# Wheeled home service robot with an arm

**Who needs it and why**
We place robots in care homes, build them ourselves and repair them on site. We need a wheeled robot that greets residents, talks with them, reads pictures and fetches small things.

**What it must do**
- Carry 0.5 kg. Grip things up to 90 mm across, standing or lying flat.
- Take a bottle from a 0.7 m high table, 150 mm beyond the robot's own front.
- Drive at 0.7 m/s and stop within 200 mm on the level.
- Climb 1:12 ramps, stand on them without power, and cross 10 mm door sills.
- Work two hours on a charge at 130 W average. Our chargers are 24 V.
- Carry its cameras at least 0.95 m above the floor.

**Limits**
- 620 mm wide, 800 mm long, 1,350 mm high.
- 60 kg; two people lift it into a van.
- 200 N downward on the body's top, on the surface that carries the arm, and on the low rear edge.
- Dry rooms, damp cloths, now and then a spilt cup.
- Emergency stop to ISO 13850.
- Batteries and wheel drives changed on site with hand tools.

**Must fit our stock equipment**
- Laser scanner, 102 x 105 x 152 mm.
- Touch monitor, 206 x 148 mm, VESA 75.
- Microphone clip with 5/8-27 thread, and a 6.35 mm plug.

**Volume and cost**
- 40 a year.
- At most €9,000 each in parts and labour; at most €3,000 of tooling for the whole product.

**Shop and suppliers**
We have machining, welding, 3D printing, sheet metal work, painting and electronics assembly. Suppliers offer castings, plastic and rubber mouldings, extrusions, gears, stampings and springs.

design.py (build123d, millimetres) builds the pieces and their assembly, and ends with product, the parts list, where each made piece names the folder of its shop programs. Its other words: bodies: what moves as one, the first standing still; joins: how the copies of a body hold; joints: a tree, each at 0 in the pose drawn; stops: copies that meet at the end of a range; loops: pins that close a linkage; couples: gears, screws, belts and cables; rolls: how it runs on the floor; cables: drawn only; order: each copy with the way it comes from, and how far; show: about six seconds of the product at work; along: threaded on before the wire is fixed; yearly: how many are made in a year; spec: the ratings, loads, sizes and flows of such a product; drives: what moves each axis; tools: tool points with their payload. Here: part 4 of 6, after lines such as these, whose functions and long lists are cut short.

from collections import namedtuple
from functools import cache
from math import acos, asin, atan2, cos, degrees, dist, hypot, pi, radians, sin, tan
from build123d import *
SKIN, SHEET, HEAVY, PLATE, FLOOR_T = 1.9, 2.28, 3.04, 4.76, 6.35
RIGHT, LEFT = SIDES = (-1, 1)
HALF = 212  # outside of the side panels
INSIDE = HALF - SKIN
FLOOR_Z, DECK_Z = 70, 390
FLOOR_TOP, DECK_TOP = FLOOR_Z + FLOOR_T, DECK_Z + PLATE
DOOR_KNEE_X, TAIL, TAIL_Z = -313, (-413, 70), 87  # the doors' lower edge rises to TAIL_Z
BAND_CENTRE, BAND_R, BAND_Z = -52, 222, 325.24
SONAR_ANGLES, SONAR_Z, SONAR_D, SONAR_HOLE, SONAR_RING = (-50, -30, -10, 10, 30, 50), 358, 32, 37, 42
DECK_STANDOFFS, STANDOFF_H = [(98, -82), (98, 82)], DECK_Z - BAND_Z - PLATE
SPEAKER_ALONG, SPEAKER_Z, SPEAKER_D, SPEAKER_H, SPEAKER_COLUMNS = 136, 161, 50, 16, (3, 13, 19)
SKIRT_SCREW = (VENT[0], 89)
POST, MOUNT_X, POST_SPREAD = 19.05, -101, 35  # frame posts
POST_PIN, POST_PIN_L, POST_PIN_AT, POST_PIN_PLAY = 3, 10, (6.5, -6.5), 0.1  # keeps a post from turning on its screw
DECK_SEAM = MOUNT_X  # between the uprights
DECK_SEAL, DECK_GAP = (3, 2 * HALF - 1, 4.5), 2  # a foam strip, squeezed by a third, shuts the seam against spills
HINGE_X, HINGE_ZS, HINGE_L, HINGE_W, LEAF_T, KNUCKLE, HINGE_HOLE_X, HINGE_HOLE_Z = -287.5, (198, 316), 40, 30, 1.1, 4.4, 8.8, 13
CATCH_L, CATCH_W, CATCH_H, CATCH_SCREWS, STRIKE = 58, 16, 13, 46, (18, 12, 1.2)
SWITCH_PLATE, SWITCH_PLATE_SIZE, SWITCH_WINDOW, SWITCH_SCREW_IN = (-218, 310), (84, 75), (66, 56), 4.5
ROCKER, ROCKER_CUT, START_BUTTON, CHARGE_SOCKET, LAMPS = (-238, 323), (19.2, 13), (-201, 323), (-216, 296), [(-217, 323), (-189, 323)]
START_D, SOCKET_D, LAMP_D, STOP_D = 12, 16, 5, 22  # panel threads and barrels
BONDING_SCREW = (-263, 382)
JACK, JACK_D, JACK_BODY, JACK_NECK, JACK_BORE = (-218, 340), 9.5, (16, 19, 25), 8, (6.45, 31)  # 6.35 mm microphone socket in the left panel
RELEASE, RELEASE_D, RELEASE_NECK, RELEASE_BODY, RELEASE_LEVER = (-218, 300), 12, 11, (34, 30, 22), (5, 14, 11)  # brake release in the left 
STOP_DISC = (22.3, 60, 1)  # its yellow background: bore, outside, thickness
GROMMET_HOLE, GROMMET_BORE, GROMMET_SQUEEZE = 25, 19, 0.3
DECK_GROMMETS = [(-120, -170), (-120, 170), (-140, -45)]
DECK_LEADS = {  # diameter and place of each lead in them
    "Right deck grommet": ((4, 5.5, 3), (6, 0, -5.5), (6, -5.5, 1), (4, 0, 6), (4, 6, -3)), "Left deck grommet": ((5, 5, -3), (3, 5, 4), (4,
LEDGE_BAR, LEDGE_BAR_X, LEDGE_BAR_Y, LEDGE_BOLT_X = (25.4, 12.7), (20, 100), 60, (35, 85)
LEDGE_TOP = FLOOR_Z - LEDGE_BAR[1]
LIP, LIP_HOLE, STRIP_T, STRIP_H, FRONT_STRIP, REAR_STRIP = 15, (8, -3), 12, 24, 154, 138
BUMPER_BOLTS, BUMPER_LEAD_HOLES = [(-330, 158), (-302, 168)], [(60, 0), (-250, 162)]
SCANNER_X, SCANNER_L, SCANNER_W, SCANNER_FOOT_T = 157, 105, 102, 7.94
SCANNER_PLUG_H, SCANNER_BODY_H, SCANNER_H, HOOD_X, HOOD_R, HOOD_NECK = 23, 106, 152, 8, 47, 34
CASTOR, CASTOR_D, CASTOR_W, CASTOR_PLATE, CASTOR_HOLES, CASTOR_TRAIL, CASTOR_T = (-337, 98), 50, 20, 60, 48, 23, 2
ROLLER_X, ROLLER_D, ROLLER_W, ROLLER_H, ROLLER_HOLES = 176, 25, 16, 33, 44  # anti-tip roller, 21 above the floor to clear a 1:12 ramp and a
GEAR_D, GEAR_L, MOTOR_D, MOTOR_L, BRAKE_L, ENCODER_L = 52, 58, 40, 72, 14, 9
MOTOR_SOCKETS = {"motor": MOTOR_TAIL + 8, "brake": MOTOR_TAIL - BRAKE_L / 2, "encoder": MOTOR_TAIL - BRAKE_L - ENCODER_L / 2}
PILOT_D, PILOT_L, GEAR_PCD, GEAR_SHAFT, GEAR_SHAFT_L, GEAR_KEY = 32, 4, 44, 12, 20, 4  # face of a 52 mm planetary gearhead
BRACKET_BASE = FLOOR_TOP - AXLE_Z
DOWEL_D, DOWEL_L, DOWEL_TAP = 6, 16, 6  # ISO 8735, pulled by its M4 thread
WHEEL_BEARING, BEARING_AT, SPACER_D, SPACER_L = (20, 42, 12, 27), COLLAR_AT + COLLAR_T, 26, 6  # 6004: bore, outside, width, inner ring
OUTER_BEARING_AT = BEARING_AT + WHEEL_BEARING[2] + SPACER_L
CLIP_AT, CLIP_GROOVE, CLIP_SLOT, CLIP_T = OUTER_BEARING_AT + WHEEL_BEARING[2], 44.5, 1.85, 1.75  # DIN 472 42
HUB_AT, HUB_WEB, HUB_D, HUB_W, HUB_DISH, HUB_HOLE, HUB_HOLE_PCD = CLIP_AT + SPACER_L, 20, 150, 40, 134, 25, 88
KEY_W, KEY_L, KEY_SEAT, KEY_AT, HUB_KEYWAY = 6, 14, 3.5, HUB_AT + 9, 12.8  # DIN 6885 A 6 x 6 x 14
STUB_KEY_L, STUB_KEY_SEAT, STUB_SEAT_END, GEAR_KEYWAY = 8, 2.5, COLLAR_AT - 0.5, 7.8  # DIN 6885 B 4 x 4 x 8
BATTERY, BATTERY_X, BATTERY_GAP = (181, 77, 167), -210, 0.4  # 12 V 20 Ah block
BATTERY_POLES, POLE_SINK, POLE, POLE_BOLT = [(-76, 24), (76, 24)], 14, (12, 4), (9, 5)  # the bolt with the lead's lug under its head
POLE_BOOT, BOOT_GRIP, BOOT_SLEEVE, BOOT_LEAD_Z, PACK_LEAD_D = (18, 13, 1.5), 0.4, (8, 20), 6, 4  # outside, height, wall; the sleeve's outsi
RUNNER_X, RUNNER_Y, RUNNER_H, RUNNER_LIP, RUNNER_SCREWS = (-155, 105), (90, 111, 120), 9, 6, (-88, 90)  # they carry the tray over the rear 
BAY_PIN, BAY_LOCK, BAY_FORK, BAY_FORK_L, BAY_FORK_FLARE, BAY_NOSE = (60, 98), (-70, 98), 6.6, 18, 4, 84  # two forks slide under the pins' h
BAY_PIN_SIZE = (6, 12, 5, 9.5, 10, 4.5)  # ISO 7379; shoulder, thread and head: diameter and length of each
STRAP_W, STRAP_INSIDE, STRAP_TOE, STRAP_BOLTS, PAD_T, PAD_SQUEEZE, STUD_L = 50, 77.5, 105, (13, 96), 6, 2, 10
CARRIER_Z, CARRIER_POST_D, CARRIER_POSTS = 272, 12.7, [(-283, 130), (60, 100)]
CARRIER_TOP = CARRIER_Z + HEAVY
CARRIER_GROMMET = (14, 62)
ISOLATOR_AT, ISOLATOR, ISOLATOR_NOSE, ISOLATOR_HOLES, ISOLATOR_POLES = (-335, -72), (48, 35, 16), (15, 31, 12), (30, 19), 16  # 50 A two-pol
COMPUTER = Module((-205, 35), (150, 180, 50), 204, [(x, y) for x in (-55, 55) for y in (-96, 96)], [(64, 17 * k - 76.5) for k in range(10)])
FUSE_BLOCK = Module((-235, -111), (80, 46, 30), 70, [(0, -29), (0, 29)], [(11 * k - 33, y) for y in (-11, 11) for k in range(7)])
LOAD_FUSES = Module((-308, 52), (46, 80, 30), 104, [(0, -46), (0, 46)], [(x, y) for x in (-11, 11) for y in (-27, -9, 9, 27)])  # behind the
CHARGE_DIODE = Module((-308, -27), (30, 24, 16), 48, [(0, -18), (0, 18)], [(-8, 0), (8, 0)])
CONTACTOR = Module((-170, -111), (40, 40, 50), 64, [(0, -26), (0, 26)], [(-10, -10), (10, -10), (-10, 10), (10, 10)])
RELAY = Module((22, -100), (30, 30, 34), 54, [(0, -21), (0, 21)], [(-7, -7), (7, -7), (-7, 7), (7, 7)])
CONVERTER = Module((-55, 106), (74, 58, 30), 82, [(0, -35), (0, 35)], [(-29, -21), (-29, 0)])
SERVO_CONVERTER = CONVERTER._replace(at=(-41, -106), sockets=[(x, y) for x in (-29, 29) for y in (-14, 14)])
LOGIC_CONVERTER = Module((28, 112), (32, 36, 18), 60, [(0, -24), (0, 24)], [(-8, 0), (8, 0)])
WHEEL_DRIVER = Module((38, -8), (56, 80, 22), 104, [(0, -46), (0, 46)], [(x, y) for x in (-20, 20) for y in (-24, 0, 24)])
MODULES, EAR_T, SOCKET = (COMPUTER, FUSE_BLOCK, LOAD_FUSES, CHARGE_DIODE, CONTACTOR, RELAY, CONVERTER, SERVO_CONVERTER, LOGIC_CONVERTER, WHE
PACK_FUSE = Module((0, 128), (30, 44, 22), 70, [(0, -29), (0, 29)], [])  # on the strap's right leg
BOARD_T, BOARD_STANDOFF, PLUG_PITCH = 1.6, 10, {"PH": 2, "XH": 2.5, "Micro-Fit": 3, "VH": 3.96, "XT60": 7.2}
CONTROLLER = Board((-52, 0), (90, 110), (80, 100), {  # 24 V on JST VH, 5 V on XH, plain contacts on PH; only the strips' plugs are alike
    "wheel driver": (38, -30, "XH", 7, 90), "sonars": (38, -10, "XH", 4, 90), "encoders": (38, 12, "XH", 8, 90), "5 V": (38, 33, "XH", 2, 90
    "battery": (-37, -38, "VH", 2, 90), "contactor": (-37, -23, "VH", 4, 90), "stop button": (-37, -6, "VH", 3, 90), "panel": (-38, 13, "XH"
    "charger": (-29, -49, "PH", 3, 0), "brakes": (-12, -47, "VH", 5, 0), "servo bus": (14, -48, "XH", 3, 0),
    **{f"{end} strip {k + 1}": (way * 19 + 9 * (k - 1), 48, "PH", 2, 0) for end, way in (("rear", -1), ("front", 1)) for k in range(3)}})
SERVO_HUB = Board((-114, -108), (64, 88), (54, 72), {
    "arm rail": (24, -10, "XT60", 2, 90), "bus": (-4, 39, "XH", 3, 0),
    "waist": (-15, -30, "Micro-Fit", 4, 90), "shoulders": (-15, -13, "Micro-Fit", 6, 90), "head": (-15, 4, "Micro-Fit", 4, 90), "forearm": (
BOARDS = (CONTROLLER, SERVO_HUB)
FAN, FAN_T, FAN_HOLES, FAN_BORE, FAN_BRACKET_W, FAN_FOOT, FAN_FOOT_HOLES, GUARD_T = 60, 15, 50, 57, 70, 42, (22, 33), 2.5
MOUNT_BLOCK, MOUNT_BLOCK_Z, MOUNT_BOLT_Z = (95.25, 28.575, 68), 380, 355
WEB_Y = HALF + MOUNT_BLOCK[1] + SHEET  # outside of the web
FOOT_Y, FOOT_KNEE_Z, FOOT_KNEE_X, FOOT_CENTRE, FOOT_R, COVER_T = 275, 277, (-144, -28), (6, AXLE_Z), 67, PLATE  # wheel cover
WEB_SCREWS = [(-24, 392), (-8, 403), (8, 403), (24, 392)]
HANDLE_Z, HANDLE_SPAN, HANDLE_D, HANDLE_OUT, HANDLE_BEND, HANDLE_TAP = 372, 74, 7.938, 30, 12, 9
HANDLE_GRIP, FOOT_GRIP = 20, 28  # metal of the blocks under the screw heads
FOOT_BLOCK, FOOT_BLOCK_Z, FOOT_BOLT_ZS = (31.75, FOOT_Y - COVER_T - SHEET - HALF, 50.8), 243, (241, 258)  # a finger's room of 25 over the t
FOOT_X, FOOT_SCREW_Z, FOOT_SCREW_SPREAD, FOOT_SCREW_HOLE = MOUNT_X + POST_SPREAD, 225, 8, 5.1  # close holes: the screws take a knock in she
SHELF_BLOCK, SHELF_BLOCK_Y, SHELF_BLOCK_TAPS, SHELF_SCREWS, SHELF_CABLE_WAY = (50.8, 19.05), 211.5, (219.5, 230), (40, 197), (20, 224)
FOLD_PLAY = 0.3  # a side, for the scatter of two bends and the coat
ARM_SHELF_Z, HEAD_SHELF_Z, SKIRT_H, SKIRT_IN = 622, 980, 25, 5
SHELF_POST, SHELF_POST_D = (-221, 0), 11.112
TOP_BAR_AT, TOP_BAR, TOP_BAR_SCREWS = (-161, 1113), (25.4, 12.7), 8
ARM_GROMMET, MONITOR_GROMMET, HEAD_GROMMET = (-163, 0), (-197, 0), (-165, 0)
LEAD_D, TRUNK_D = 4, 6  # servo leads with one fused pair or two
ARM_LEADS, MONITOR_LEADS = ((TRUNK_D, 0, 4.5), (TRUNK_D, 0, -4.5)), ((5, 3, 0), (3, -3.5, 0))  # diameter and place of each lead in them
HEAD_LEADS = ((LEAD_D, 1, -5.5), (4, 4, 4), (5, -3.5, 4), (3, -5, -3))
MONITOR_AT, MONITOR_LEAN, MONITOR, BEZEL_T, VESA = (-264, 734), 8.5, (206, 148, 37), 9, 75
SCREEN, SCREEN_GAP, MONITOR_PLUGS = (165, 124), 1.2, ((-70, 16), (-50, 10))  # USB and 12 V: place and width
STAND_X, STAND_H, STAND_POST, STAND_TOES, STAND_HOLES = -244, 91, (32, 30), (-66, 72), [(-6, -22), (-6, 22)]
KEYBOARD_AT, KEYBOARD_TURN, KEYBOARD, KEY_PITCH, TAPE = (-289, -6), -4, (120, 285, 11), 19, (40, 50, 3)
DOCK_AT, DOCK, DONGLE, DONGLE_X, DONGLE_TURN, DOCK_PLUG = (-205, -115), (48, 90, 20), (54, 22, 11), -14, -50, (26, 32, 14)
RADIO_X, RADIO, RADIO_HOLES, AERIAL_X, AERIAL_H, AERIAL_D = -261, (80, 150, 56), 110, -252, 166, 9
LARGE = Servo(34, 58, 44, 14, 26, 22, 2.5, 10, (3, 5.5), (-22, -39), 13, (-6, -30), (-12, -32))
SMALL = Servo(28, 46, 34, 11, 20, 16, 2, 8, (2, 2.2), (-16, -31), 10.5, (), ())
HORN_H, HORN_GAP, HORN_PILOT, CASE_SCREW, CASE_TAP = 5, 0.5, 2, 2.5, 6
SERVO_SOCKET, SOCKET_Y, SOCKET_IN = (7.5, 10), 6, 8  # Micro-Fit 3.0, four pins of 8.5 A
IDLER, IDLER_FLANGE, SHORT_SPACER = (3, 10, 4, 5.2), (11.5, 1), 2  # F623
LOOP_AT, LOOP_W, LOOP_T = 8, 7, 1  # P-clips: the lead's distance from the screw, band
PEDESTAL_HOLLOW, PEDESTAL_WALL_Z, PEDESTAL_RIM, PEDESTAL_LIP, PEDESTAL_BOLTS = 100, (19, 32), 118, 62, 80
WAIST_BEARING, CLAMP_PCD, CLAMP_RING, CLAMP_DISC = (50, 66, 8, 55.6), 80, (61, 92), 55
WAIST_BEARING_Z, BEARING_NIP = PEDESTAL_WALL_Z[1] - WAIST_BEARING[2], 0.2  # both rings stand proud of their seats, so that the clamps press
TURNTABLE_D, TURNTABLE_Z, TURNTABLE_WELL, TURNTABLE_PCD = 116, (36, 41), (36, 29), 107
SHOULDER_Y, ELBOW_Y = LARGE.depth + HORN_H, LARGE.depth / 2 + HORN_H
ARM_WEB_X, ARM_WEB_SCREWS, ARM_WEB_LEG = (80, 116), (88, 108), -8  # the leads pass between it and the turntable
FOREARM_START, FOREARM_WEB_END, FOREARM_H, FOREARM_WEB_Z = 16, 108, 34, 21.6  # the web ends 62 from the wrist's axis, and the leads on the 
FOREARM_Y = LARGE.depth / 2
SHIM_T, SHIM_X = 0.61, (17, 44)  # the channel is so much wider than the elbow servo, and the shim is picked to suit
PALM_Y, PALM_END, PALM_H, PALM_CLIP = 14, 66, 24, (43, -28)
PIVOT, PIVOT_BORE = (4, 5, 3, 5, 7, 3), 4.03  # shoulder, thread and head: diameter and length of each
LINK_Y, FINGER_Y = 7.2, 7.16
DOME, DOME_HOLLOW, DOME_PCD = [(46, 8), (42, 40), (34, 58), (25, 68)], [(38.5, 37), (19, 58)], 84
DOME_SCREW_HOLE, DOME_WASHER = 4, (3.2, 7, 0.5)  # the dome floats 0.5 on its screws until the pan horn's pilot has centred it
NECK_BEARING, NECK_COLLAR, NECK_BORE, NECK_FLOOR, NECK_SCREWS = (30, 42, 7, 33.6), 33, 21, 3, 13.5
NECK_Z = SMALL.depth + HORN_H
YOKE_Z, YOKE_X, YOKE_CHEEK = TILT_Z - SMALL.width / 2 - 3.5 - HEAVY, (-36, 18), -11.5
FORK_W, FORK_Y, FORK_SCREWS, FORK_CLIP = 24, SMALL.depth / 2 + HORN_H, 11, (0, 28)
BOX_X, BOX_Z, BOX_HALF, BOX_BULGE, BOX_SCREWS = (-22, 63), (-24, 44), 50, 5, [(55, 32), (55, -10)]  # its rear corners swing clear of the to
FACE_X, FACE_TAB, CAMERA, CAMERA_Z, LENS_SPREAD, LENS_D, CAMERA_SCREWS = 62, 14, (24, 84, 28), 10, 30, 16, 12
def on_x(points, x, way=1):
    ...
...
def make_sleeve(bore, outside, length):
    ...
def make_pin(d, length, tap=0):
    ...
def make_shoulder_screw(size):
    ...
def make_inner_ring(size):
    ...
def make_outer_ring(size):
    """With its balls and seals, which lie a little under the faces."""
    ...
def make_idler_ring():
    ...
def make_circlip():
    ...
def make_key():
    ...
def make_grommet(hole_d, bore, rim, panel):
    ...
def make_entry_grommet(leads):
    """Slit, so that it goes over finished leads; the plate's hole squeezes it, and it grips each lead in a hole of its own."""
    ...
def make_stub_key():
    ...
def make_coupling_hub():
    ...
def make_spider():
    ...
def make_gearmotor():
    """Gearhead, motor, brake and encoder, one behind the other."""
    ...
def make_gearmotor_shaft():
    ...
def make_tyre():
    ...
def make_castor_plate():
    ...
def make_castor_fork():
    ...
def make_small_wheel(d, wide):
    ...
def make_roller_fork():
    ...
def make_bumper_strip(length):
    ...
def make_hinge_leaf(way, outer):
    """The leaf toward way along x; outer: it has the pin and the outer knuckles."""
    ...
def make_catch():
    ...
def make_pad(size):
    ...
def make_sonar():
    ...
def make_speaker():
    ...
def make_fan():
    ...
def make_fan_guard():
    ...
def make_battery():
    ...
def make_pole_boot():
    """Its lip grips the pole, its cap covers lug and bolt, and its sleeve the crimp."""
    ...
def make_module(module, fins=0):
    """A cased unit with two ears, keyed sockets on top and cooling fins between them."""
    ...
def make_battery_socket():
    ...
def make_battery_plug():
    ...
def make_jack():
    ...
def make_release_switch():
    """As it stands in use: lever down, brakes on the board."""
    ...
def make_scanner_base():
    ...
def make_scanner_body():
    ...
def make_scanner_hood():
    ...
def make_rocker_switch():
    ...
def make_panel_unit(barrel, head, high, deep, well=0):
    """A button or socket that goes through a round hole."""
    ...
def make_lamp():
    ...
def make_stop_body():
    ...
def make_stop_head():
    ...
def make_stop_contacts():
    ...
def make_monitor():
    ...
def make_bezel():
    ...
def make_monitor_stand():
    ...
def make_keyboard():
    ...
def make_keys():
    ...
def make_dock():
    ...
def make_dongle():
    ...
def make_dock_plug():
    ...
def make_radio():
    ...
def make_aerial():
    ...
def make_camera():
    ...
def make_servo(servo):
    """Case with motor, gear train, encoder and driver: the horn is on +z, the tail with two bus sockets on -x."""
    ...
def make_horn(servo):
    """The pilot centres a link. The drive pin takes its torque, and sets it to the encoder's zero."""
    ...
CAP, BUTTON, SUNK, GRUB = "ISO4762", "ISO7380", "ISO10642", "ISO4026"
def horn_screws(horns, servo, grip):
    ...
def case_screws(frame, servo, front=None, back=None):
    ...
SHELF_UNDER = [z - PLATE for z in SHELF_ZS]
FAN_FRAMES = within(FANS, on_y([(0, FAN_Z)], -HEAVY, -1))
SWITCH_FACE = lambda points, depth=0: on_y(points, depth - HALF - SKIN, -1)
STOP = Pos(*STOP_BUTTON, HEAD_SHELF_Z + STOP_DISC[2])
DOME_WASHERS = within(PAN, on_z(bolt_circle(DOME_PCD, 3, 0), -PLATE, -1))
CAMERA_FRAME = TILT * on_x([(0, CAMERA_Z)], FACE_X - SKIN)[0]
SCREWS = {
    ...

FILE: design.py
    "Shell screw": (BUTTON, 4, 8, on_z(SHELL_SCREWS, FLOOR_Z - SKIN, -1)),
    "Fan foot screw": (BUTTON, 4, 10, within(FANS, on_z(FAN_FOOT_SCREWS, HEAVY))),
    "Runner screw": (SUNK, 4, 16, within(RUNNERS, on_z(both(RUNNER_HOLES), RUNNER_H))),
    "Fan screw": (SUNK, 4, 25, within(FANS, on_y(FAN_SCREWS, 0))),
    "Panel screw": (BUTTON, 4, 8, on_sides([SKIRT_SCREW], HALF)),
    "Module screw": (CAP, 4, 8, on_z(MODULE_SCREWS, CARRIER_TOP + EAR_T)),
    "Board screw": (BUTTON, 3, 6, on_z(BOARD_SCREWS, BOARD_Z + BOARD_T)),
    "Battery socket screw": (CAP, 3, 20, within(ISOLATOR_FRAME, on_z(ISOLATOR_SCREWS, ISOLATOR[2]))),
    "Hinge screw": (BUTTON, 3, 10, on_sides(grid([HINGE_X + HINGE_HOLE_X], HINGE_HOLE_ZS), HALF)),
    "Door screw": (BUTTON, 3, 6, on_sides(grid([HINGE_X - HINGE_HOLE_X], HINGE_HOLE_ZS), HALF)),
    "Switch plate screw": (BUTTON, 3, 6, SWITCH_FACE(SWITCH_SCREWS)),
    "Bonding screw": (BUTTON, 3, 8, on_y([BONDING_SCREW], -HALF, -1)),
    "Catch screw": (CAP, 3, 8, on_z(CATCH_HOLES, DECK_Z - 3.5, -1)),
    "Deck screw": (SUNK, 5, 16, on_z(deck_screws(-1), DECK_TOP)),
    "Front deck screw": (SUNK, 5, 16, on_z(deck_screws(1), DECK_TOP)),
    "Shelf post screw": (BUTTON, 5, 16, on_z([SHELF_POST], DECK_Z, -1)),
    "Mount bolt": (CAP, 6, 35, on_sides(MOUNT_BOLTS, INSIDE - POST, -1)),
    "Foot bolt": (CAP, 6, 45, on_sides(FOOT_BOLTS, HALF + FOOT_GRIP)),
    "Web screw": (BUTTON, 5, 12, on_sides(shifted(WEB_SCREWS, (MOUNT_X, 0)), WEB_Y)),
    "Foot screw": (BUTTON, 5, 16, on_sides(FOOT_SCREWS, FOOT_Y)),
    "Handle screw": (CAP, 4, 30, on_sides(HANDLE_SCREWS, WEB_Y - SHEET - HANDLE_GRIP, -1)),
    "Top bar screw": (BUTTON, 4, 10, on_sides(TOP_BAR_HOLES, WEB_Y)),
    "Stud screw": (CAP, 6, 25, on_z([(TOP_BAR_AT[0], 0)], TOP_BAR_AT[1] - TOP_BAR[1] / 2, -1)),
    "Block screw": (BUTTON, 4, 10, within([block_middle(z) * Rot(0, 0, turn) for z in SHELF_BLOCK_ZS for turn in (0, 180)], BLOCK_END_HOLES)),
    "Arm shelf screw": (SUNK, 5, 16, on_z(shelf_screws(ARM_SHELF_Z) + [SHELF_POST], ARM_SHELF_Z)),

    "Head shelf screw": (SUNK, 5, 16, on_z(shelf_screws(HEAD_SHELF_Z), HEAD_SHELF_Z)),
    "Stand screw": (BUTTON, 4, 10, on_z(shifted(STAND_HOLES, (STAND_X, 0)), SHELF_UNDER[0], -1)),
    "Monitor screw": (BUTTON, 4, 8, within(MONITOR_FRAME, on_z(VESA_HOLES, -2, -1))),
    "Radio screw": (BUTTON, 4, 10, on_z(grid([RADIO_X], pair(RADIO_HOLES)), SHELF_UNDER[1], -1)),
    "Rest screw": (BUTTON, 4, 10, within(WAIST, on_z(REST_HOLES, -PLATE, -1))),
    "Pedestal bolt": (CAP, 5, 16, within(WAIST, on_z(grid(pair(PEDESTAL_BOLTS), pair(PEDESTAL_BOLTS)), -PLATE, -1))),
    "Waist servo screw": (SUNK, 2.5, 8, case_screws(WAIST_SERVO, LARGE, HEAVY)),
    "Waist plate screw": (CAP, 3, 8, within(WAIST_SERVO, on_z(bolt_circle(CLAMP_PCD), 0, -1))),
    "Clamp screw": (SUNK, 3, 8, within(WAIST, on_z(bolt_circle(CLAMP_PCD), PEDESTAL_WALL_Z[1] + HEAVY))),
    "Turntable screw": (CAP, 2.5, 12, within(WAIST, on_z(bolt_circle(LARGE.pcd), TURNTABLE_WELL[1]))),
    "Shoulder servo screw": (SUNK, 2.5, 8, within(WAIST, on_z(SHOULDER_PLATE_HOLES, TURNTABLE_Z[1], -1))),
    "Shoulder plate screw": (SUNK, 3, 8, within(WAIST, on_z(TURNTABLE_HOLES, TURNTABLE_Z[1] + HEAVY))),
    "Shoulder horn screw": (CAP, 2.5, 6, horn_screws(LARGE_HORNS[1:3], LARGE, HEAVY)),
    "Elbow horn screw": (CAP, 2.5, 6, horn_screws(LARGE_HORNS[3], LARGE, HEAVY)),
    "Arm web screw": (BUTTON, 3, 8, within(UPPER, on_sides(grid(ARM_WEB_SCREWS, [0]), SHOULDER_Y + HEAVY))),
    "Elbow servo screw": (BUTTON, 2.5, 6, case_screws(ELBOW_SERVO, LARGE, SHEET)),
    "Shim screw": (BUTTON, 2.5, 8, case_screws(ELBOW_SERVO, LARGE, back=SHIM_T + SHEET)),
    "Elbow idler screw": (CAP, 3, 14, [IDLERS[0] * Pos(0, 0, IDLER[2])]),
    "Wrist servo screw": (BUTTON, 2.5, 6, case_screws(WRIST_SERVO, SMALL, SHEET)),
    "Wrist horn screw": (CAP, 2, 6, horn_screws(SMALL_HORNS[0], SMALL, SHEET)),
    "Wrist idler screw": (CAP, 3, 10, [IDLERS[1] * Pos(0, 0, IDLER[2])]),
    "Roll servo screw": (BUTTON, 2.5, 6, case_screws(ROLL_SERVO, SMALL, SHEET)),
    "Roll horn screw": (CAP, 2, 6, horn_screws(SMALL_HORNS[1], SMALL, HEAVY)),
    "Grip servo screw": (BUTTON, 2.5, 8, case_screws(GRIP_SERVO, SMALL, HEAVY)),
    "Grip horn screw": (CAP, 2, 8, horn_screws(SMALL_HORNS[2], SMALL, PLATE)),
    "Jaw screw": (SUNK, 2.5, 6, within(JAWS, on_z(JAW_HOLES, SKIN))),
    "Pan servo screw": (BUTTON, 2.5, 10, case_screws(PAN_SERVO, SMALL, back=PLATE)),
    "Head base screw": (BUTTON, 3, 12, within(DOME_WASHERS, [Pos(0, 0, DOME_WASHER[2])])),
    "Pan horn screw": (CAP, 2, 6, horn_screws(SMALL_HORNS[3], SMALL, NECK_FLOOR)),
    "Yoke screw": (BUTTON, 2.5, 8, within(PAN, on_z(grid(pair(2 * NECK_SCREWS), [0]), YOKE_Z + HEAVY))),
    "Tilt servo screw": (BUTTON, 2.5, 8, case_screws(TILT_SERVO, SMALL, HEAVY)),
    "Tilt horn screw": (CAP, 2, 6, horn_screws(SMALL_HORNS[4], SMALL, SHEET)),
    "Tilt idler screw": (CAP, 3, 14, [IDLERS[2] * Pos(0, 0, IDLER[2])]),
    "Box screw": (BUTTON, 3, 6, within(TILT, on_sides(BOX_SCREWS, BOX_HALF))),
    "Fork screw": (BUTTON, 3, 6, within(TILT, on_z(grid([0], pair(2 * FORK_SCREWS)), BOX_Z[1]))),
    "Camera screw": (BUTTON, 3, 6, within(CAMERA_FRAME, on_z(grid(pair(2 * CAMERA_SCREWS), [0]), SKIN))),
    "Turret clip screw": (CAP, 2.5, 6, within(TURRET_CLIPS, on_z([(0, 0)], 2 * LOOP_T))),
    "Clip screw": (BUTTON, 3, 6, within(LINK_CLIPS, on_z([(0, 0)], 2 * LOOP_T))),
    "Cradle clip screw": (BUTTON, 3, 8, within(CRADLE_CLIPS[1], on_z([(0, 0)], 2 * LOOP_T))),
    "Palm clip screw": (BUTTON, 3, 6, within(HAND_CLIP, on_z([(0, 0)], 2 * LOOP_T))),
}
CLINCHED = {  # nut: its screw, the grip of that, and the sheets that it is pressed into
    "Roller nut": ("Roller screw", CASTOR_T + HEAVY, ["Front ledge-1"] * 2),
    "Panel nut": ("Panel screw", SKIN + HEAVY, ["Fan bracket-1", "Fan bracket-2"]),
    "Module nut": ("Module screw", EAR_T + HEAVY, ["Carrier-1"] * len(MODULE_SCREWS)),
    "Switch plate nut": ("Switch plate screw", 2 * SKIN, ["Right panel-1"] * 2),
    "Rest nut": ("Rest screw", PLATE + HEAVY, ["Arm rest-1"] * 2),
    "Wrist idler nut": ("Wrist idler screw", IDLER[2] + SHORT_SPACER + SHEET, ["Wrist cradle-1"]),
    "Box nut": ("Box screw", 2 * SKIN + FOLD_PLAY, ["Camera face-1"] * 4),
    "Fork nut": ("Fork screw", SKIN + SHEET, ["Tilt fork-1"] * 2),
    "Clip nut": ("Clip screw", 2 * LOOP_T + SHEET, ["Arm web-1", "Forearm-1", "Forearm-1", "Tilt fork-1"]),
    "Cradle clip nut": ("Cradle clip screw", 4 * LOOP_T + SHEET, ["Wrist cradle-1"]),
}


def clinch_nuts(name):
    screw, grip, _ = CLINCHED[name]
    _, m, _, places = SCREWS[screw]
    return each(within(places, on_z([(0, 0)], -grip, -1)), make_clinch_nut(m))


def screws(name):
    *size, places = SCREWS[name]
    return [place * make_screw(*size) for place in places]


def each(places, piece, z=0):
    return [place * Pos(0, 0, z) * piece for place in places]


MOUNTS = lambda x, z: [Pos(x, side * HALF, z) * turn for side, turn in zip(SIDES, SIDE_TURNS)]
SIDE_VIEW = Rot(90, 0, 0)
GROMMET = (GROMMET_HOLE, GROMMET_BORE, GROMMET_HOLE + 5)
CASTOR_AXLES = within(CASTORS, on_y([(-CASTOR_TRAIL, CASTOR_D / 2 - FLOOR_Z)], 0))
ROLLER_AXLE = LEDGE * on_y([(ROLLER_X, ROLLER_D / 2 - ROLLER_H)], 0)[0]
SPEAKERS = [place * Rot(180, 0, 0) for place in on_facets(SPEAKER_ALONG, SPEAKER_Z, -SKIN)]
PALM_PIVOT_PLACES = within(HAND, on_y(PALM_PIVOTS, PALM_Y, -1))
JACK_FRAME, RELEASE_FRAME = on_y([JACK, RELEASE], INSIDE)
PACK_NUTS = [stud * Pos(0, 0, SKIN + grip) for stud, grip in zip(PACK_STUDS, [SKIN] * len(STRAP_HOLES) + [EAR_T] * len(PACK_FUSE.holes))]
BUFFER_NUTS = [buffer * on_z([(0, 0)], -grip, -1)[0] for buffer, grip in zip(BUFFERS, (SHEET, SHEET, HEAVY))]
DONGLE_FRAME = DOCK_FRAME * Pos(DONGLE_X, -DOCK[1] / 2, DOCK[2] / 2 - 2)
DOCK_PLUG_FRAME = DOCK_FRAME * Pos(DOCK[0] / 2, 0, DOCK[2] / 2)

if __name__ == "__main__":
    assembly = Compound(children=[
        Pos(0, 0, FLOOR_Z) * make_floor_plate(),  # Floor plate-1
        *each(POSTS[:len(FRAME_POSTS)], make_frame_post()),  # Frame post
        *each(POSTS[len(FRAME_POSTS):], make_hinge_post()),  # Hinge post
        *each(POST_PINS, make_pin(POST_PIN, POST_PIN_L), -FLOOR_T),  # Post pin
        Pos(0, -INSIDE, 0) * SIDE_VIEW * make_right_panel(),  # Right panel-1
        Pos(0, HALF, 0) * SIDE_VIEW * make_left_panel(),  # Left panel-1
        SWITCH_FACE([SWITCH_PLATE], SKIN)[0] * make_switch_plate(),  # Switch plate-1
        Pos(HINGE_X, -HALF, 0) * make_right_door(),  # Right door-1
        Pos(HINGE_X, HALF, 0) * make_left_door(),  # Left door-1
        Location() * make_front_shell(),  # Front shell-1
        Pos(0, 0, BAND_Z) * make_soffit(),  # Soffit-1
        Pos(BAND_CENTRE, 0, BAND_Z) * make_sonar_band(),  # Sonar band-1
        Pos(0, 0, DECK_Z) * make_deck(),  # Deck-1
        Pos(0, 0, DECK_Z) * make_front_deck(),  # Front deck-1
        Pos(DECK_SEAM + (DECK_SEAL[0] - DECK_GAP) / 2, 0, DECK_TOP - DECK_SEAL[2]) * make_pad(DECK_SEAL),  # Deck seal-1
        LEDGE * make_front_ledge(),  # Front ledge-1
        *each(on_z(both([(sum(LEDGE_BAR_X) / 2, LEDGE_BAR_Y)]), LEDGE_TOP), make_ledge_bar()),  # Ledge bar
        Pos(SCANNER_X, 0, LEDGE_TOP) * make_scanner_foot(),  # Scanner foot-1
        BUMPER * make_rear_bumper(),  # Rear bumper-1
        *each(FRONT_STRIPS, make_bumper_strip(FRONT_STRIP)),  # Front strip
        *each(REAR_STRIPS, make_bumper_strip(REAR_STRIP)),  # Rear strip
        SCANNER * make_scanner_base(),  # Scanner base-1
        SCANNER * make_scanner_body(),  # Scanner body-1
        SCANNER * Pos(HOOD_X, 0, 0) * make_scanner_hood(),  # Scanner hood-1
        *each(SONARS, make_sonar()),  # Sonar
        *each(SONARS, make_grommet(SONAR_HOLE, SONAR_D, SONAR_RING, SKIN + 1)),  # Sonar ring
        *each(SPEAKERS, make_speaker()),  # Speaker
        *each(CASTORS, make_castor_plate()),  # Castor plate
        *each(CASTORS, make_castor_fork()),  # Castor fork
        *each(CASTOR_AXLES, make_small_wheel(CASTOR_D, CASTOR_W)),  # Castor wheel
        LEDGE * Pos(ROLLER_X, 0, 0) * make_roller_fork(),  # Roller fork-1
        ROLLER_AXLE * make_small_wheel(ROLLER_D, ROLLER_W),  # Roller-1
        *each(HINGES, make_hinge_leaf(1, True)),  # Post leaf
        *each(HINGES, make_hinge_leaf(-1, False)),  # Door leaf
        *each(on_sides(grid([HINGE_X - HINGE_HOLE_X], HINGE_HOLE_ZS), INSIDE - LEAF_T, -1), make_nut(3, 5.5, 2.4)),  # Door nut
        Pos(CATCH_X, 0, DECK_Z) * make_catch(),  # Catch-1
        *each(on_x(grid(pair(STRIKE[0] + 4), [DECK_Z - CATCH_H / 2 - 2]), TAIL[0] + SKIN), make_pad(STRIKE)),  # Strike
        SWITCH_FACE([ROCKER])[0] * make_rocker_switch(),  # Main switch-1
        SWITCH_FACE([START_BUTTON])[0] * make_panel_unit(START_D, 14, 4, 20),  # Start button-1
        SWITCH_FACE([START_BUTTON], SKIN + 3)[0] * make_nut(START_D, 14, 3),  # Start button nut-1
        SWITCH_FACE([CHARGE_SOCKET])[0] * make_panel_unit(SOCKET_D, 19, 5, 18, 10),  # Charge socket-1
        SWITCH_FACE([CHARGE_SOCKET], SKIN + 2)[0] * make_nut(SOCKET_D, 18, 2),  # Charge socket nut-1
        *each(SWITCH_FACE(LAMPS), make_lamp()),  # Lamp
        on_y([BONDING_SCREW], -INSIDE)[0] * make_nut(3, 5.5, 2.4),  # Bonding nut-1
        JACK_FRAME * make_jack(),  # Microphone jack-1
        JACK_FRAME * Pos(0, 0, SKIN) * make_nut(JACK_D, 12.7, 2),  # Jack nut-1
        RELEASE_FRAME * make_release_switch(),  # Brake release-1
        RELEASE_FRAME * Pos(0, 0, SKIN) * make_nut(RELEASE_D, 14, 2.4),  # Brake release nut-1
        STOP * make_stop_body(),  # Stop body-1
        STOP * make_stop_head(),  # Stop head-1
        STOP * Pos(0, 0, -STOP_DISC[2]) * make_sleeve(*STOP_DISC),  # Stop disc-1
        STOP * Pos(0, 0, -STOP_DISC[2] - PLATE - 6) * make_nut(STOP_D, 26, 6),  # Stop nut-1
        STOP * make_stop_contacts(),  # Stop contacts-1
        *each(on_z(DECK_STANDOFFS, BAND_Z + PLATE), make_standoff(5, 8, STANDOFF_H, 8)),  # Deck standoff
        Pos(*DECK_GROMMETS[0], DECK_TOP) * make_entry_grommet(DECK_LEADS["Right deck grommet"]),  # Right deck grommet-1
        Pos(*DECK_GROMMETS[1], DECK_TOP) * make_entry_grommet(DECK_LEADS["Left deck grommet"]),  # Left deck grommet-1
        Pos(*DECK_GROMMETS[2], DECK_TOP) * make_entry_grommet(DECK_LEADS["Dock grommet"]),  # Dock grommet-1
        *each(on_z(BUMPER_LEAD_HOLES, FLOOR_TOP), make_grommet(*GROMMET, FLOOR_T)),  # Floor grommet
        Pos(*BUMPER_LEAD_HOLES[0], LEDGE_TOP) * make_grommet(*GROMMET, HEAVY),  # Ledge grommet-1

        *each(DRIVES, make_drive_bracket()),  # Drive bracket
        *each(within(DRIVES, on_y(BRACKET_DOWELS, BRACKET_BASE - FLOOR_T)), make_pin(DOWEL_D, DOWEL_L, DOWEL_TAP)),  # Dowel
        *each(DRIVES, make_gearmotor()),  # Gearmotor
        *each(DRIVES, make_gearmotor_shaft()),  # Gearmotor shaft
        *each(COUPLING_HUBS, make_coupling_hub()),  # Coupling hub
        *each(DRIVES, make_spider(), GEAR_SHAFT_L),  # Coupling spider
        *each(within(DRIVES, [Pos(GEAR_SHAFT / 2 - STUB_KEY_SEAT, 0, STUB_SEAT_END - GEAR_KEY / 2)]), make_stub_key()),  # Stub key
        *each(DRIVES, make_bearing_housing()),  # Bearing housing
        *each(within(DRIVES, [Pos(0, 0, BEARING_AT), Pos(0, 0, OUTER_BEARING_AT)]), make_outer_ring(WHEEL_BEARING)),  # Wheel bearing outer
        *each(within(DRIVES, [Pos(0, 0, BEARING_AT), Pos(0, 0, OUTER_BEARING_AT)]), make_inner_ring(WHEEL_BEARING)),  # Wheel bearing inner
        *each(within(DRIVES, [Pos(0, 0, OUTER_BEARING_AT - SPACER_L), Pos(0, 0, CLIP_AT)]), make_bearing_spacer()),  # Bearing spacer
        *each(DRIVES, make_circlip(), CLIP_AT),  # Circlip
        *each(DRIVES, make_wheel_shaft()),  # Wheel shaft
        *each(within(DRIVES, [Pos(WHEEL_BEARING[0] / 2 - KEY_SEAT, 0, KEY_AT)]), make_key()),  # Key
        *each(DRIVES, make_wheel_hub()),  # Wheel hub
        *each(DRIVES, make_tyre()),  # Tyre
        *each(DRIVES, make_end_washer(), HUB_AT + HUB_WEB),  # End washer

        RUNNERS * make_right_runner(),  # Right runner-1
        RUNNERS * make_left_runner(),  # Left runner-1
        BAY * make_battery_bay(),  # Battery bay-1
        *each(within(RUNNERS, on_z(both([BAY_PIN]), 0)), make_shoulder_screw(BAY_PIN_SIZE)),  # Bay pin
        *each(within(BAY, on_z(both([BAY_LOCK]), SKIN)), make_thumb_screw()),  # Thumb screw
        *each(BATTERIES, make_battery()),  # Battery
        *each(BOOTS[::2], make_pole_boot()),  # Minus boot
        *each(BOOTS[1::2], make_pole_boot()),  # Plus boot
        STRAP * Pos(0, 0, BATTERY[2] - PAD_SQUEEZE) * make_battery_pad(),  # Battery pad-1
        STRAP * make_battery_strap(),  # Battery strap-1
        STRAP * PACK_FUSE_FRAME * make_module(PACK_FUSE),  # Pack fuse-1
        *each(PACK_STUDS, make_stud()),  # Pack stud
        *each(PACK_NUTS, make_nut(4, 7, 3.2)),  # Pack nut
        ISOLATOR_FRAME * make_battery_socket(),  # Battery socket-1
        ISOLATOR_FRAME * make_battery_plug(),  # Battery plug-1
        *each(FANS, make_fan_bracket()),  # Fan bracket
        *each(FAN_FRAMES, make_fan()),  # Fan
        *each(FAN_FRAMES, make_fan_guard(), FAN_T),  # Fan guard
        *each(within(FANS, on_y(FAN_SCREWS, -HEAVY - FAN_T - GUARD_T, -1)), make_nut(4, 7, 3.2)),  # Fan nut
        *each(on_z(both(CARRIER_POSTS), FLOOR_TOP), make_carrier_post()),  # Carrier post
        Pos(0, 0, CARRIER_Z) * make_carrier(),  # Carrier-1
        Pos(*CARRIER_GROMMET, CARRIER_TOP) * make_grommet(*GROMMET, HEAVY),  # Carrier grommet-1
        Pos(*COMPUTER.at, CARRIER_TOP) * make_module(COMPUTER, 18),  # Computer-1
        Pos(*FUSE_BLOCK.at, CARRIER_TOP) * make_module(FUSE_BLOCK),  # Fuse block-1
        Pos(*LOAD_FUSES.at, CARRIER_TOP) * make_module(LOAD_FUSES),  # Load fuse block-1
        Pos(*CHARGE_DIODE.at, CARRIER_TOP) * make_module(CHARGE_DIODE),  # Charge diode-1
        Pos(*CONTACTOR.at, CARRIER_TOP) * make_module(CONTACTOR),  # Contactor-1
        Pos(*RELAY.at, CARRIER_TOP) * make_module(RELAY),  # Relay-1
        Pos(*CONVERTER.at, CARRIER_TOP) * make_module(CONVERTER, 7),  # Computer converter-1
        Pos(*SERVO_CONVERTER.at, CARRIER_TOP) * make_module(SERVO_CONVERTER, 7),  # Servo converter-1
        Pos(*LOGIC_CONVERTER.at, CARRIER_TOP) * make_module(LOGIC_CONVERTER),  # Logic converter-1
        Pos(*WHEEL_DRIVER.at, CARRIER_TOP) * make_module(WHEEL_DRIVER, 9),  # Wheel driver-1
        *each(on_z(BOARD_SCREWS, CARRIER_TOP), make_standoff(3, 5.5, BOARD_STANDOFF, 6)),  # Board standoff
        Pos(*CONTROLLER.at, BOARD_Z) * make_controller_board(),  # Controller board-1
        Pos(*SERVO_HUB.at, BOARD_Z) * make_servo_hub(),  # Servo hub-1

        *each(MOUNTS(MOUNT_X, MOUNT_BLOCK_Z), make_mount_block()),  # Mount block
        *each(MOUNTS(FOOT_X, FOOT_BLOCK_Z), make_foot_block()),  # Foot block
        Pos(0, -WEB_Y, 0) * make_right_upright(),  # Right upright-1
        Pos(0, WEB_Y, 0) * make_left_upright(),  # Left upright-1
        *each([Pos(0, y, 0) * SIDE_VIEW for y in (COVER_T - FOOT_Y, FOOT_Y)], make_wheel_cover()),  # Wheel cover
        *each(on_sides([(MOUNT_X, HANDLE_Z)], WEB_Y), make_handle()),  # Handle
        *each([Pos(upright_x(z), -SHELF_BLOCK_Y, z) for z in SHELF_BLOCK_ZS], make_right_shelf_block()),  # Right shelf block
        *each([Pos(upright_x(z), SHELF_BLOCK_Y, z) for z in SHELF_BLOCK_ZS], make_left_shelf_block()),  # Left shelf block
        Pos(0, 0, SHELF_UNDER[0]) * make_arm_shelf(),  # Arm shelf-1

        Pos(0, 0, SHELF_UNDER[0]) * make_arm_rear_skirt(),  # Arm rear skirt-1
        Pos(0, 0, SHELF_UNDER[0]) * make_arm_front_skirt(),  # Arm front skirt-1
        Pos(0, 0, SHELF_UNDER[1]) * make_head_shelf(),  # Head shelf-1
        Pos(0, 0, SHELF_UNDER[1]) * make_head_rear_skirt(),  # Head rear skirt-1
        Pos(0, 0, SHELF_UNDER[1]) * make_head_front_skirt(),  # Head front skirt-1
        Pos(*ARM_GROMMET, ARM_SHELF_Z) * make_entry_grommet(ARM_LEADS),  # Arm grommet-1
        Pos(*HEAD_GROMMET, HEAD_SHELF_Z) * make_entry_grommet(HEAD_LEADS),  # Head grommet-1
        Pos(*MONITOR_GROMMET, ARM_SHELF_Z) * make_entry_grommet(MONITOR_LEADS),  # Monitor grommet-1
        Pos(*SHELF_POST, DECK_TOP) * make_shelf_post(),  # Shelf post-1
        Pos(TOP_BAR_AT[0], 0, TOP_BAR_AT[1]) * make_top_bar(),  # Top bar-1
        Pos(TOP_BAR_AT[0], 0, TOP_BAR_AT[1] + TOP_BAR[1] / 2) * make_microphone_stud(),  # Microphone stud-1
        STAND * make_monitor_stand(),  # Monitor stand-1
        MONITOR_FRAME * make_monitor(),  # Monitor-1
        MONITOR_FRAME * make_bezel(),  # Monitor bezel-1
        MONITOR_FRAME * Pos(0, 0, MONITOR[2] - BEZEL_T) * make_pad((*[size - 2 * SCREEN_GAP for size in SCREEN], BEZEL_T - 2)),  # Monitor screen-1
        *each(within(KEYBOARD_FRAME, on_z(grid([0], pair(KEYBOARD[1] - 90)), 0)) + [DOCK_FRAME], make_pad(TAPE), -TAPE[2]),  # Tape
        KEYBOARD_FRAME * make_keyboard(),  # Keyboard-1
        KEYBOARD_FRAME * Pos(0, 0, KEYBOARD[2]) * make_keys(),  # Keys-1
        DOCK_FRAME * make_dock(),  # Dock-1
        DONGLE_FRAME * make_dongle(),  # Dongle-1
        DOCK_PLUG_FRAME * make_dock_plug(),  # Dock plug-1
        Pos(RADIO_X, 0, HEAD_SHELF_Z) * make_radio(),  # Radio-1
        Pos(AERIAL_X, 0, HEAD_SHELF_Z + RADIO[2]) * make_aerial(),  # Aerial-1

        WAIST * make_pedestal(),  # Pedestal-1
        WAIST_SERVO * make_waist_plate(),  # Waist plate-1
        WAIST_SERVO * make_servo(LARGE),  # Waist servo-1
        LARGE_HORNS[0] * make_horn(LARGE),  # Waist horn-1
        WAIST * Pos(0, 0, WAIST_BEARING_Z - HEAVY) * make_clamp_disc(),  # Clamp disc-1
        WAIST * Pos(0, 0, WAIST_BEARING_Z) * make_outer_ring(WAIST_BEARING),  # Waist bearing outer-1
        WAIST * Pos(0, 0, WAIST_BEARING_Z) * make_inner_ring(WAIST_BEARING),  # Waist bearing inner-1
        WAIST * Pos(0, 0, PEDESTAL_WALL_Z[1]) * make_clamp_ring(),  # Clamp ring-1
        WAIST * make_turntable(),  # Turntable-1
        WAIST * Pos(0, 0, TURNTABLE_Z[1]) * make_shoulder_plate(),  # Shoulder plate-1
        *each(SHOULDER_SERVOS, make_servo(LARGE)),  # Shoulder servo
        *each(LARGE_HORNS[1:3], make_horn(LARGE)),  # Shoulder horn
        *each([UPPER * Rot(180, 0, 0), UPPER], make_arm_cheek()),  # Arm cheek
        UPPER * make_arm_web(),  # Arm web-1
        *each(within(UPPER, on_sides(grid(ARM_WEB_SCREWS, [0]), SHOULDER_Y - SHEET, -1)), make_nut(3, 5.5, 2.4)),  # Arm web nut
        WAIST * make_arm_rest(),  # Arm rest-1
        *each(BUFFERS, make_buffer()),  # Buffer
        *each(BUFFERS, make_buffer_stud()),  # Buffer stud
        *each(BUFFER_NUTS, make_nut(4, 7, 3.2)),  # Buffer nut
        ELBOW_SERVO * make_servo(LARGE),  # Elbow servo-1
        FORE * on_y([(0, 0)], -FOREARM_Y, -1)[0] * make_elbow_shim(),  # Elbow shim-1
        LARGE_HORNS[3] * make_horn(LARGE),  # Elbow horn-1
        *each(IDLERS, make_idler_ring()),  # Idler outer
        *each(IDLERS, make_inner_ring(IDLER)),  # Idler inner
        *each(IDLERS[::2], make_sleeve(3.2, 5, HORN_H), -HORN_H),  # Long spacer
        *each([IDLERS[1] * Pos(0, 0, -SHORT_SPACER), *PALM_PIVOT_PLACES], make_sleeve(3.1, 5, SHORT_SPACER)),  # Short spacer
        FORE * make_forearm(),  # Forearm-1
        WRIST_SERVO * make_servo(SMALL),  # Wrist servo-1
        SMALL_HORNS[0] * make_horn(SMALL),  # Wrist horn-1
        HAND * make_wrist_cradle(),  # Wrist cradle-1
        ROLL_SERVO * make_servo(SMALL),  # Roll servo-1
        SMALL_HORNS[1] * make_horn(SMALL),  # Roll horn-1
        HAND * make_palm(),  # Palm-1
        GRIP_SERVO * make_servo(SMALL),  # Grip servo-1
        SMALL_HORNS[2] * make_horn(SMALL),  # Grip horn-1
        SECTORS[0] * make_drive_sector(),  # Drive sector-1
        SECTORS[1] * make_idle_sector(),  # Idle sector-1
        *each(LINKS, make_finger_link()),  # Finger link
        *each(FINGERS, make_finger()),  # Finger
        *each(JAWS, make_jaw()),  # Jaw
        *each(JAWS, make_finger_pad(), SKIN),  # Finger pad
        *each(PALM_PIVOT_PLACES, make_shoulder_screw(PIVOT), SHORT_SPACER),  # Palm pivot
        *each(within(HAND, on_y(FINGER_PIVOTS, FINGER_Y)), make_shoulder_screw(PIVOT)),  # Finger pivot

        PAN * make_head_base(),  # Head base-1
        *each(DOME_WASHERS, make_sleeve(*DOME_WASHER)),  # Head base washer
        PAN_SERVO * make_servo(SMALL),  # Pan servo-1
        SMALL_HORNS[3] * make_horn(SMALL),  # Pan horn-1
        PAN * Pos(0, 0, DOME[-1][1] - NECK_BEARING[2]) * make_outer_ring(NECK_BEARING),  # Neck bearing outer-1
        PAN * Pos(0, 0, DOME[-1][1] - NECK_BEARING[2]) * make_inner_ring(NECK_BEARING),  # Neck bearing inner-1
        PAN * Pos(0, 0, NECK_Z) * make_neck(),  # Neck-1
        PAN * Pos(0, 0, YOKE_Z) * make_neck_yoke(),  # Neck yoke-1
        TILT_SERVO * make_servo(SMALL),  # Tilt servo-1
        SMALL_HORNS[4] * make_horn(SMALL),  # Tilt horn-1
        TILT * make_tilt_fork(),  # Tilt fork-1
        TILT * make_camera_box(),  # Camera box-1
        TILT * make_camera_face(),  # Camera face-1
        CAMERA_FRAME * make_camera(),  # Camera-1
        *each(TURRET_CLIPS + LINK_CLIPS[:2], make_p_clip(TRUNK_D)),  # Trunk clip
        *each([*LINK_CLIPS[2:], *CRADLE_CLIPS, HAND_CLIP], make_p_clip(LEAD_D)),  # Lead clip

        *clinch_nuts("Roller nut"),  # Roller nut
        *clinch_nuts("Panel nut"),  # Panel nut
        *clinch_nuts("Module nut"),  # Module nut
        *clinch_nuts("Switch plate nut"),  # Switch plate nut
        *clinch_nuts("Rest nut"),  # Rest nut
        *clinch_nuts("Wrist idler nut"),  # Wrist idler nut
        *clinch_nuts("Box nut"),  # Box nut
        *clinch_nuts("Fork nut"),  # Fork nut
        *clinch_nuts("Clip nut"),  # Clip nut
        *clinch_nuts("Cradle clip nut"),  # Cradle clip nut

        *screws("Post screw"),  # Post screw
        *screws("Carrier foot screw"),  # Carrier foot screw
        *screws("Carrier screw"),  # Carrier screw
        *screws("Castor bolt"),  # Castor bolt
        *screws("Bumper bolt"),  # Bumper bolt
        *screws("Ledge bolt"),  # Ledge bolt
        *screws("Roller screw"),  # Roller screw
        *screws("Scanner screw"),  # Scanner screw
        *screws("Front strip screw"),  # Front strip screw
        *screws("Rear strip screw"),  # Rear strip screw
        *screws("Bracket bolt"),  # Bracket bolt
        *screws("Coupling screw"),  # Coupling screw
        *screws("Motor screw"),  # Motor screw
        *screws("Housing screw"),  # Housing screw
        *screws("Wheel screw"),  # Wheel screw
        *screws("Shell screw"),  # Shell screw
        *screws("Fan foot screw"),  # Fan foot screw
        *screws("Runner screw"),  # Runner screw
        *screws("Fan screw"),  # Fan screw
        *screws("Panel screw"),  # Panel screw
        *screws("Module screw"),  # Module screw
        *screws("Board screw"),  # Board screw
        *screws("Battery socket screw"),  # Battery socket screw
        *screws("Hinge screw"),  # Hinge screw
        *screws("Door screw"),  # Door screw
        *screws("Switch plate screw"),  # Switch plate screw
        *screws("Bonding screw"),  # Bonding screw
        *screws("Catch screw"),  # Catch screw
        *screws("Deck screw"),  # Deck screw
        *screws("Front deck screw"),  # Front deck screw
        *screws("Shelf post screw"),  # Shelf post screw
        *screws("Mount bolt"),  # Mount bolt
        *screws("Foot bolt"),  # Foot bolt
        *screws("Web screw"),  # Web screw
        *screws("Foot screw"),  # Foot screw
        *screws("Handle screw"),  # Handle screw
        *screws("Top bar screw"),  # Top bar screw
        *screws("Stud screw"),  # Stud screw
        *screws("Block screw"),  # Block screw
        *screws("Arm shelf screw"),  # Arm shelf screw
        *screws("Head shelf screw"),  # Head shelf screw
        *screws("Stand screw"),  # Stand screw
        *screws("Monitor screw"),  # Monitor screw
        *screws("Radio screw"),  # Radio screw
        *screws("Rest screw"),  # Rest screw
        *screws("Pedestal bolt"),  # Pedestal bolt
        *screws("Waist servo screw"),  # Waist servo screw
        *screws("Waist plate screw"),  # Waist plate screw
        *screws("Clamp screw"),  # Clamp screw
        *screws("Turntable screw"),  # Turntable screw
        *screws("Shoulder servo screw"),  # Shoulder servo screw
        *screws("Shoulder plate screw"),  # Shoulder plate screw
        *screws("Shoulder horn screw"),  # Shoulder horn screw
        *screws("Elbow horn screw"),  # Elbow horn screw
        *screws("Arm web screw"),  # Arm web screw
        *screws("Elbow servo screw"),  # Elbow servo screw
        *screws("Shim screw"),  # Shim screw
        *screws("Elbow idler screw"),  # Elbow idler screw
        *screws("Wrist servo screw"),  # Wrist servo screw
        *screws("Wrist horn screw"),  # Wrist horn screw
        *screws("Wrist idler screw"),  # Wrist idler screw
        *screws("Roll servo screw"),  # Roll servo screw
        *screws("Roll horn screw"),  # Roll horn screw
        *screws("Grip servo screw"),  # Grip servo screw
        *screws("Grip horn screw"),  # Grip horn screw
        *screws("Jaw screw"),  # Jaw screw
        *screws("Pan servo screw"),  # Pan servo screw
        *screws("Head base screw"),  # Head base screw
        *screws("Pan horn screw"),  # Pan horn screw
        *screws("Yoke screw"),  # Yoke screw
        *screws("Tilt servo screw"),  # Tilt servo screw
        *screws("Tilt horn screw"),  # Tilt horn screw
        *screws("Tilt idler screw"),  # Tilt idler screw
        *screws("Box screw"),  # Box screw
        *screws("Fork screw"),  # Fork screw
        *screws("Camera screw"),  # Camera screw
        *screws("Turret clip screw"),  # Turret clip screw
        *screws("Clip screw"),  # Clip screw
        *screws("Cradle clip screw"),  # Cradle clip screw
        *screws("Palm clip screw"),  # Palm clip screw
    ])


def point(place, x=0, y=0, z=0):
    return [round(v, 3) for v in (place * Pos(x, y, z)).position]


def way(place, x=0, y=0, z=1):
    return [round(v, 5) for v in (place * Pos(x, y, z)).position - place.position]


def along(place, *points):
    return [point(place, *p) for p in points]


def lead(d, *course, finish="black rubber", bend=4):
    """A cable from corner to corner, with bends of so many diameters. A body's name in the course carries the corners after it."""
    body, corners = "base", []
    for item in course:
        if isinstance(item, str):
            body = item
        else:
            corners.append((body, Vector(item)))
    legs = [b - a for (_, a), (_, b) in zip(corners, corners[1:])]
    wanted = [0, *[bend * d * tan(radians(u.get_angle(v)) / 2) for u, v in zip(legs, legs[1:])], 0]
    room = [min(1, (leg.length - 0.5) / max(a + b, 0.5)) for leg, a, b in zip(legs, wanted, wanted[1:])]
    through = [(*corners[0], legs[0])]
    for k, (body, corner) in enumerate(corners[1:-1]):
        run = wanted[k + 1] * min(room[k], room[k + 1])
        through += [(body, corner - legs[k].normalized() * run, legs[k]), (body, corner + legs[k + 1].normalized() * run, legs[k + 1])]
    through.append((*corners[-1], legs[-1]))
    return {"d": d, "finish": finish, "through": [[body, [round(v, 2) for v in at], [round(v, 4) for v in heading.normalized()]] for body, at, heading in through]}


def socket(module, k):
    return (*shifted(module.sockets, module.at)[k], CARRIER_TOP + module.size[2] + SOCKET[2])


def plug(name, pin=0):
    """A socket of one of the boards; pin counts from its middle."""
    board = next(board for board in BOARDS if name in board.plugs)
    x, y, series, _, turn = board.plugs[name]
    return (*polar(pin * PLUG_PITCH[series], turn, (board.at[0] + x, board.at[1] + y)), BOARD_Z + BOARD_T)


def down_to(end, z, *via):
    """The last corners of a cable that runs at height z and drops into a socket."""
    return [*[(x, y, z) for x, y in (*via, end[:2])], end]


def up_from(start, z, *via):
    return down_to(start, z, *via[::-1])[::-1]


def bridge(start, end, z, *via):
    return [*up_from(start, z), *down_to(end, z, *via)]


def riser(at, z0, z1, dx=0, dy=0):
    return [(at[0] + dx, at[1] + dy, z) for z in (z0, z1)]


def from_panel(at, deep, y, dx=0):
    return [(at[0] + dx, deep - HALF - SKIN, at[1]), (at[0] + dx, y, at[1])]


def servo_tail(frame, servo, side, out):
    """The corners of a lead that leaves one of a servo's two sockets."""
    tail = servo.nose - servo.length
    return along(frame, *[(x, side * SOCKET_Y, SOCKET_IN - servo.depth) for x in (tail + 1.5, tail - out)])


def up_upright(start, z, side, k, lane, under, *via, drop=0):
    """From a socket through hole k of a deck grommet, up a lane of an upright's channel and in under a shelf."""
    at = list(DECK_LEADS.values())[side > 0][k][1:]
    way_y, knee = side * SHELF_CABLE_WAY[1], 434 - drop - side * at[1]  # the outer leads turn first; drop takes one under its neighbours
    return [*up_from(start, z, *via), *riser(DECK_GROMMETS[side > 0], z, knee, *at), *[(upright_x(z) + lane, way_y, z) for z in (knee + 18, under)], (upright_x(under) + lane, side * 150, under)]


def through_clip(clip, d, *xs):
    """Corners in line with a P-clip's eye."""
    return along(clip, *[(x, LOOP_AT, d / 2 + LOOP_T) for x in xs])


def waist_loop(side, past):
    """Up through the arm's grommet, in a loop on the shelf, over the turntable's rim and past the clip on a shoulder servo."""
    return [*riser(ARM_GROMMET, UNDER_ARM_SHELF, 656, *ARM_LEADS[side < 0][1:]), (-166, side * 76, 628), (-112, side * 118, 628),
            "turret", point(SHOULDER, -66, side * 40, -44), *through_clip(TURRET_CLIPS[side > 0], TRUNK_D, -34 * side, past * side)]


def from_strip(strip, deep):
    return along(strip, (0, LIP_HOLE[1], -HEAVY - 1), (0, LIP_HOLE[1], -deep))


def from_gearmotor(k, name, angle, low, z):
    """Up from one of its sockets, round a service loop that lets the drive slide out plugged, and through the carrier's grommet at that angle."""
    start = point(DRIVES[k], 0, MOTOR_D / 2 + 5, MOTOR_SOCKETS[name])
    loop = [(x, start[1], height) for x, height in ((-38, 175), (-38, 90), (-76, 90), (-76, low))]
    return [*up_from(start, 175), *loop, *riser(polar(6, angle, CARRIER_GROMMET), low, z)]


def from_pole(k, out):
    """From the lug on a pole, out through the sleeve of its boot."""
    return along(BOOTS[k], (POLE_BOLT[0] / 2, 0, BOOT_LEAD_Z), (out, 0, BOOT_LEAD_Z))


def to_release(dx, dz, y):
    """The last corners of a lead that ends on the back of the brake release."""
    return [(RELEASE[0] + dx, at, RELEASE[1] + dz) for at in (y, INSIDE - RELEASE_BODY[2])]


def pack_lead(pole, x, out):
    """The corners at the rear end of the battery plug, or the front end of its socket."""
    return along(ISOLATOR_FRAME, *[(x + run, pole * ISOLATOR_POLES / 2, ISOLATOR[2] / 2) for run in (0, out)])


RED, PALE, BLUE = "red rubber", "#b9b49a rubber", "#2b3f8f rubber"
FRONT_WAY, STRIP_Z, PLUG_END = 82, LEDGE_TOP - STRIP_H / 2 + LIP_HOLE[1], ISOLATOR_NOSE[0] - ISOLATOR[0]
UNDER_ARM_SHELF, UNDER_HEAD_SHELF = ARM_SHELF_Z - 42, HEAD_SHELF_Z - 42
TRUNK_ENDS = point(SHOULDER, -36, 0, 21), point(FORE, 62, -LOOP_AT, FOREARM_WEB_Z + TRUNK_D / 2 + LOOP_T)  # each trunk forks into two leads there
pack_fuse = lambda y, out: along(STRAP * PACK_FUSE_FRAME, *[(-PACK_FUSE.size[0] / 2 - run, y, 12) for run in (0, out)])
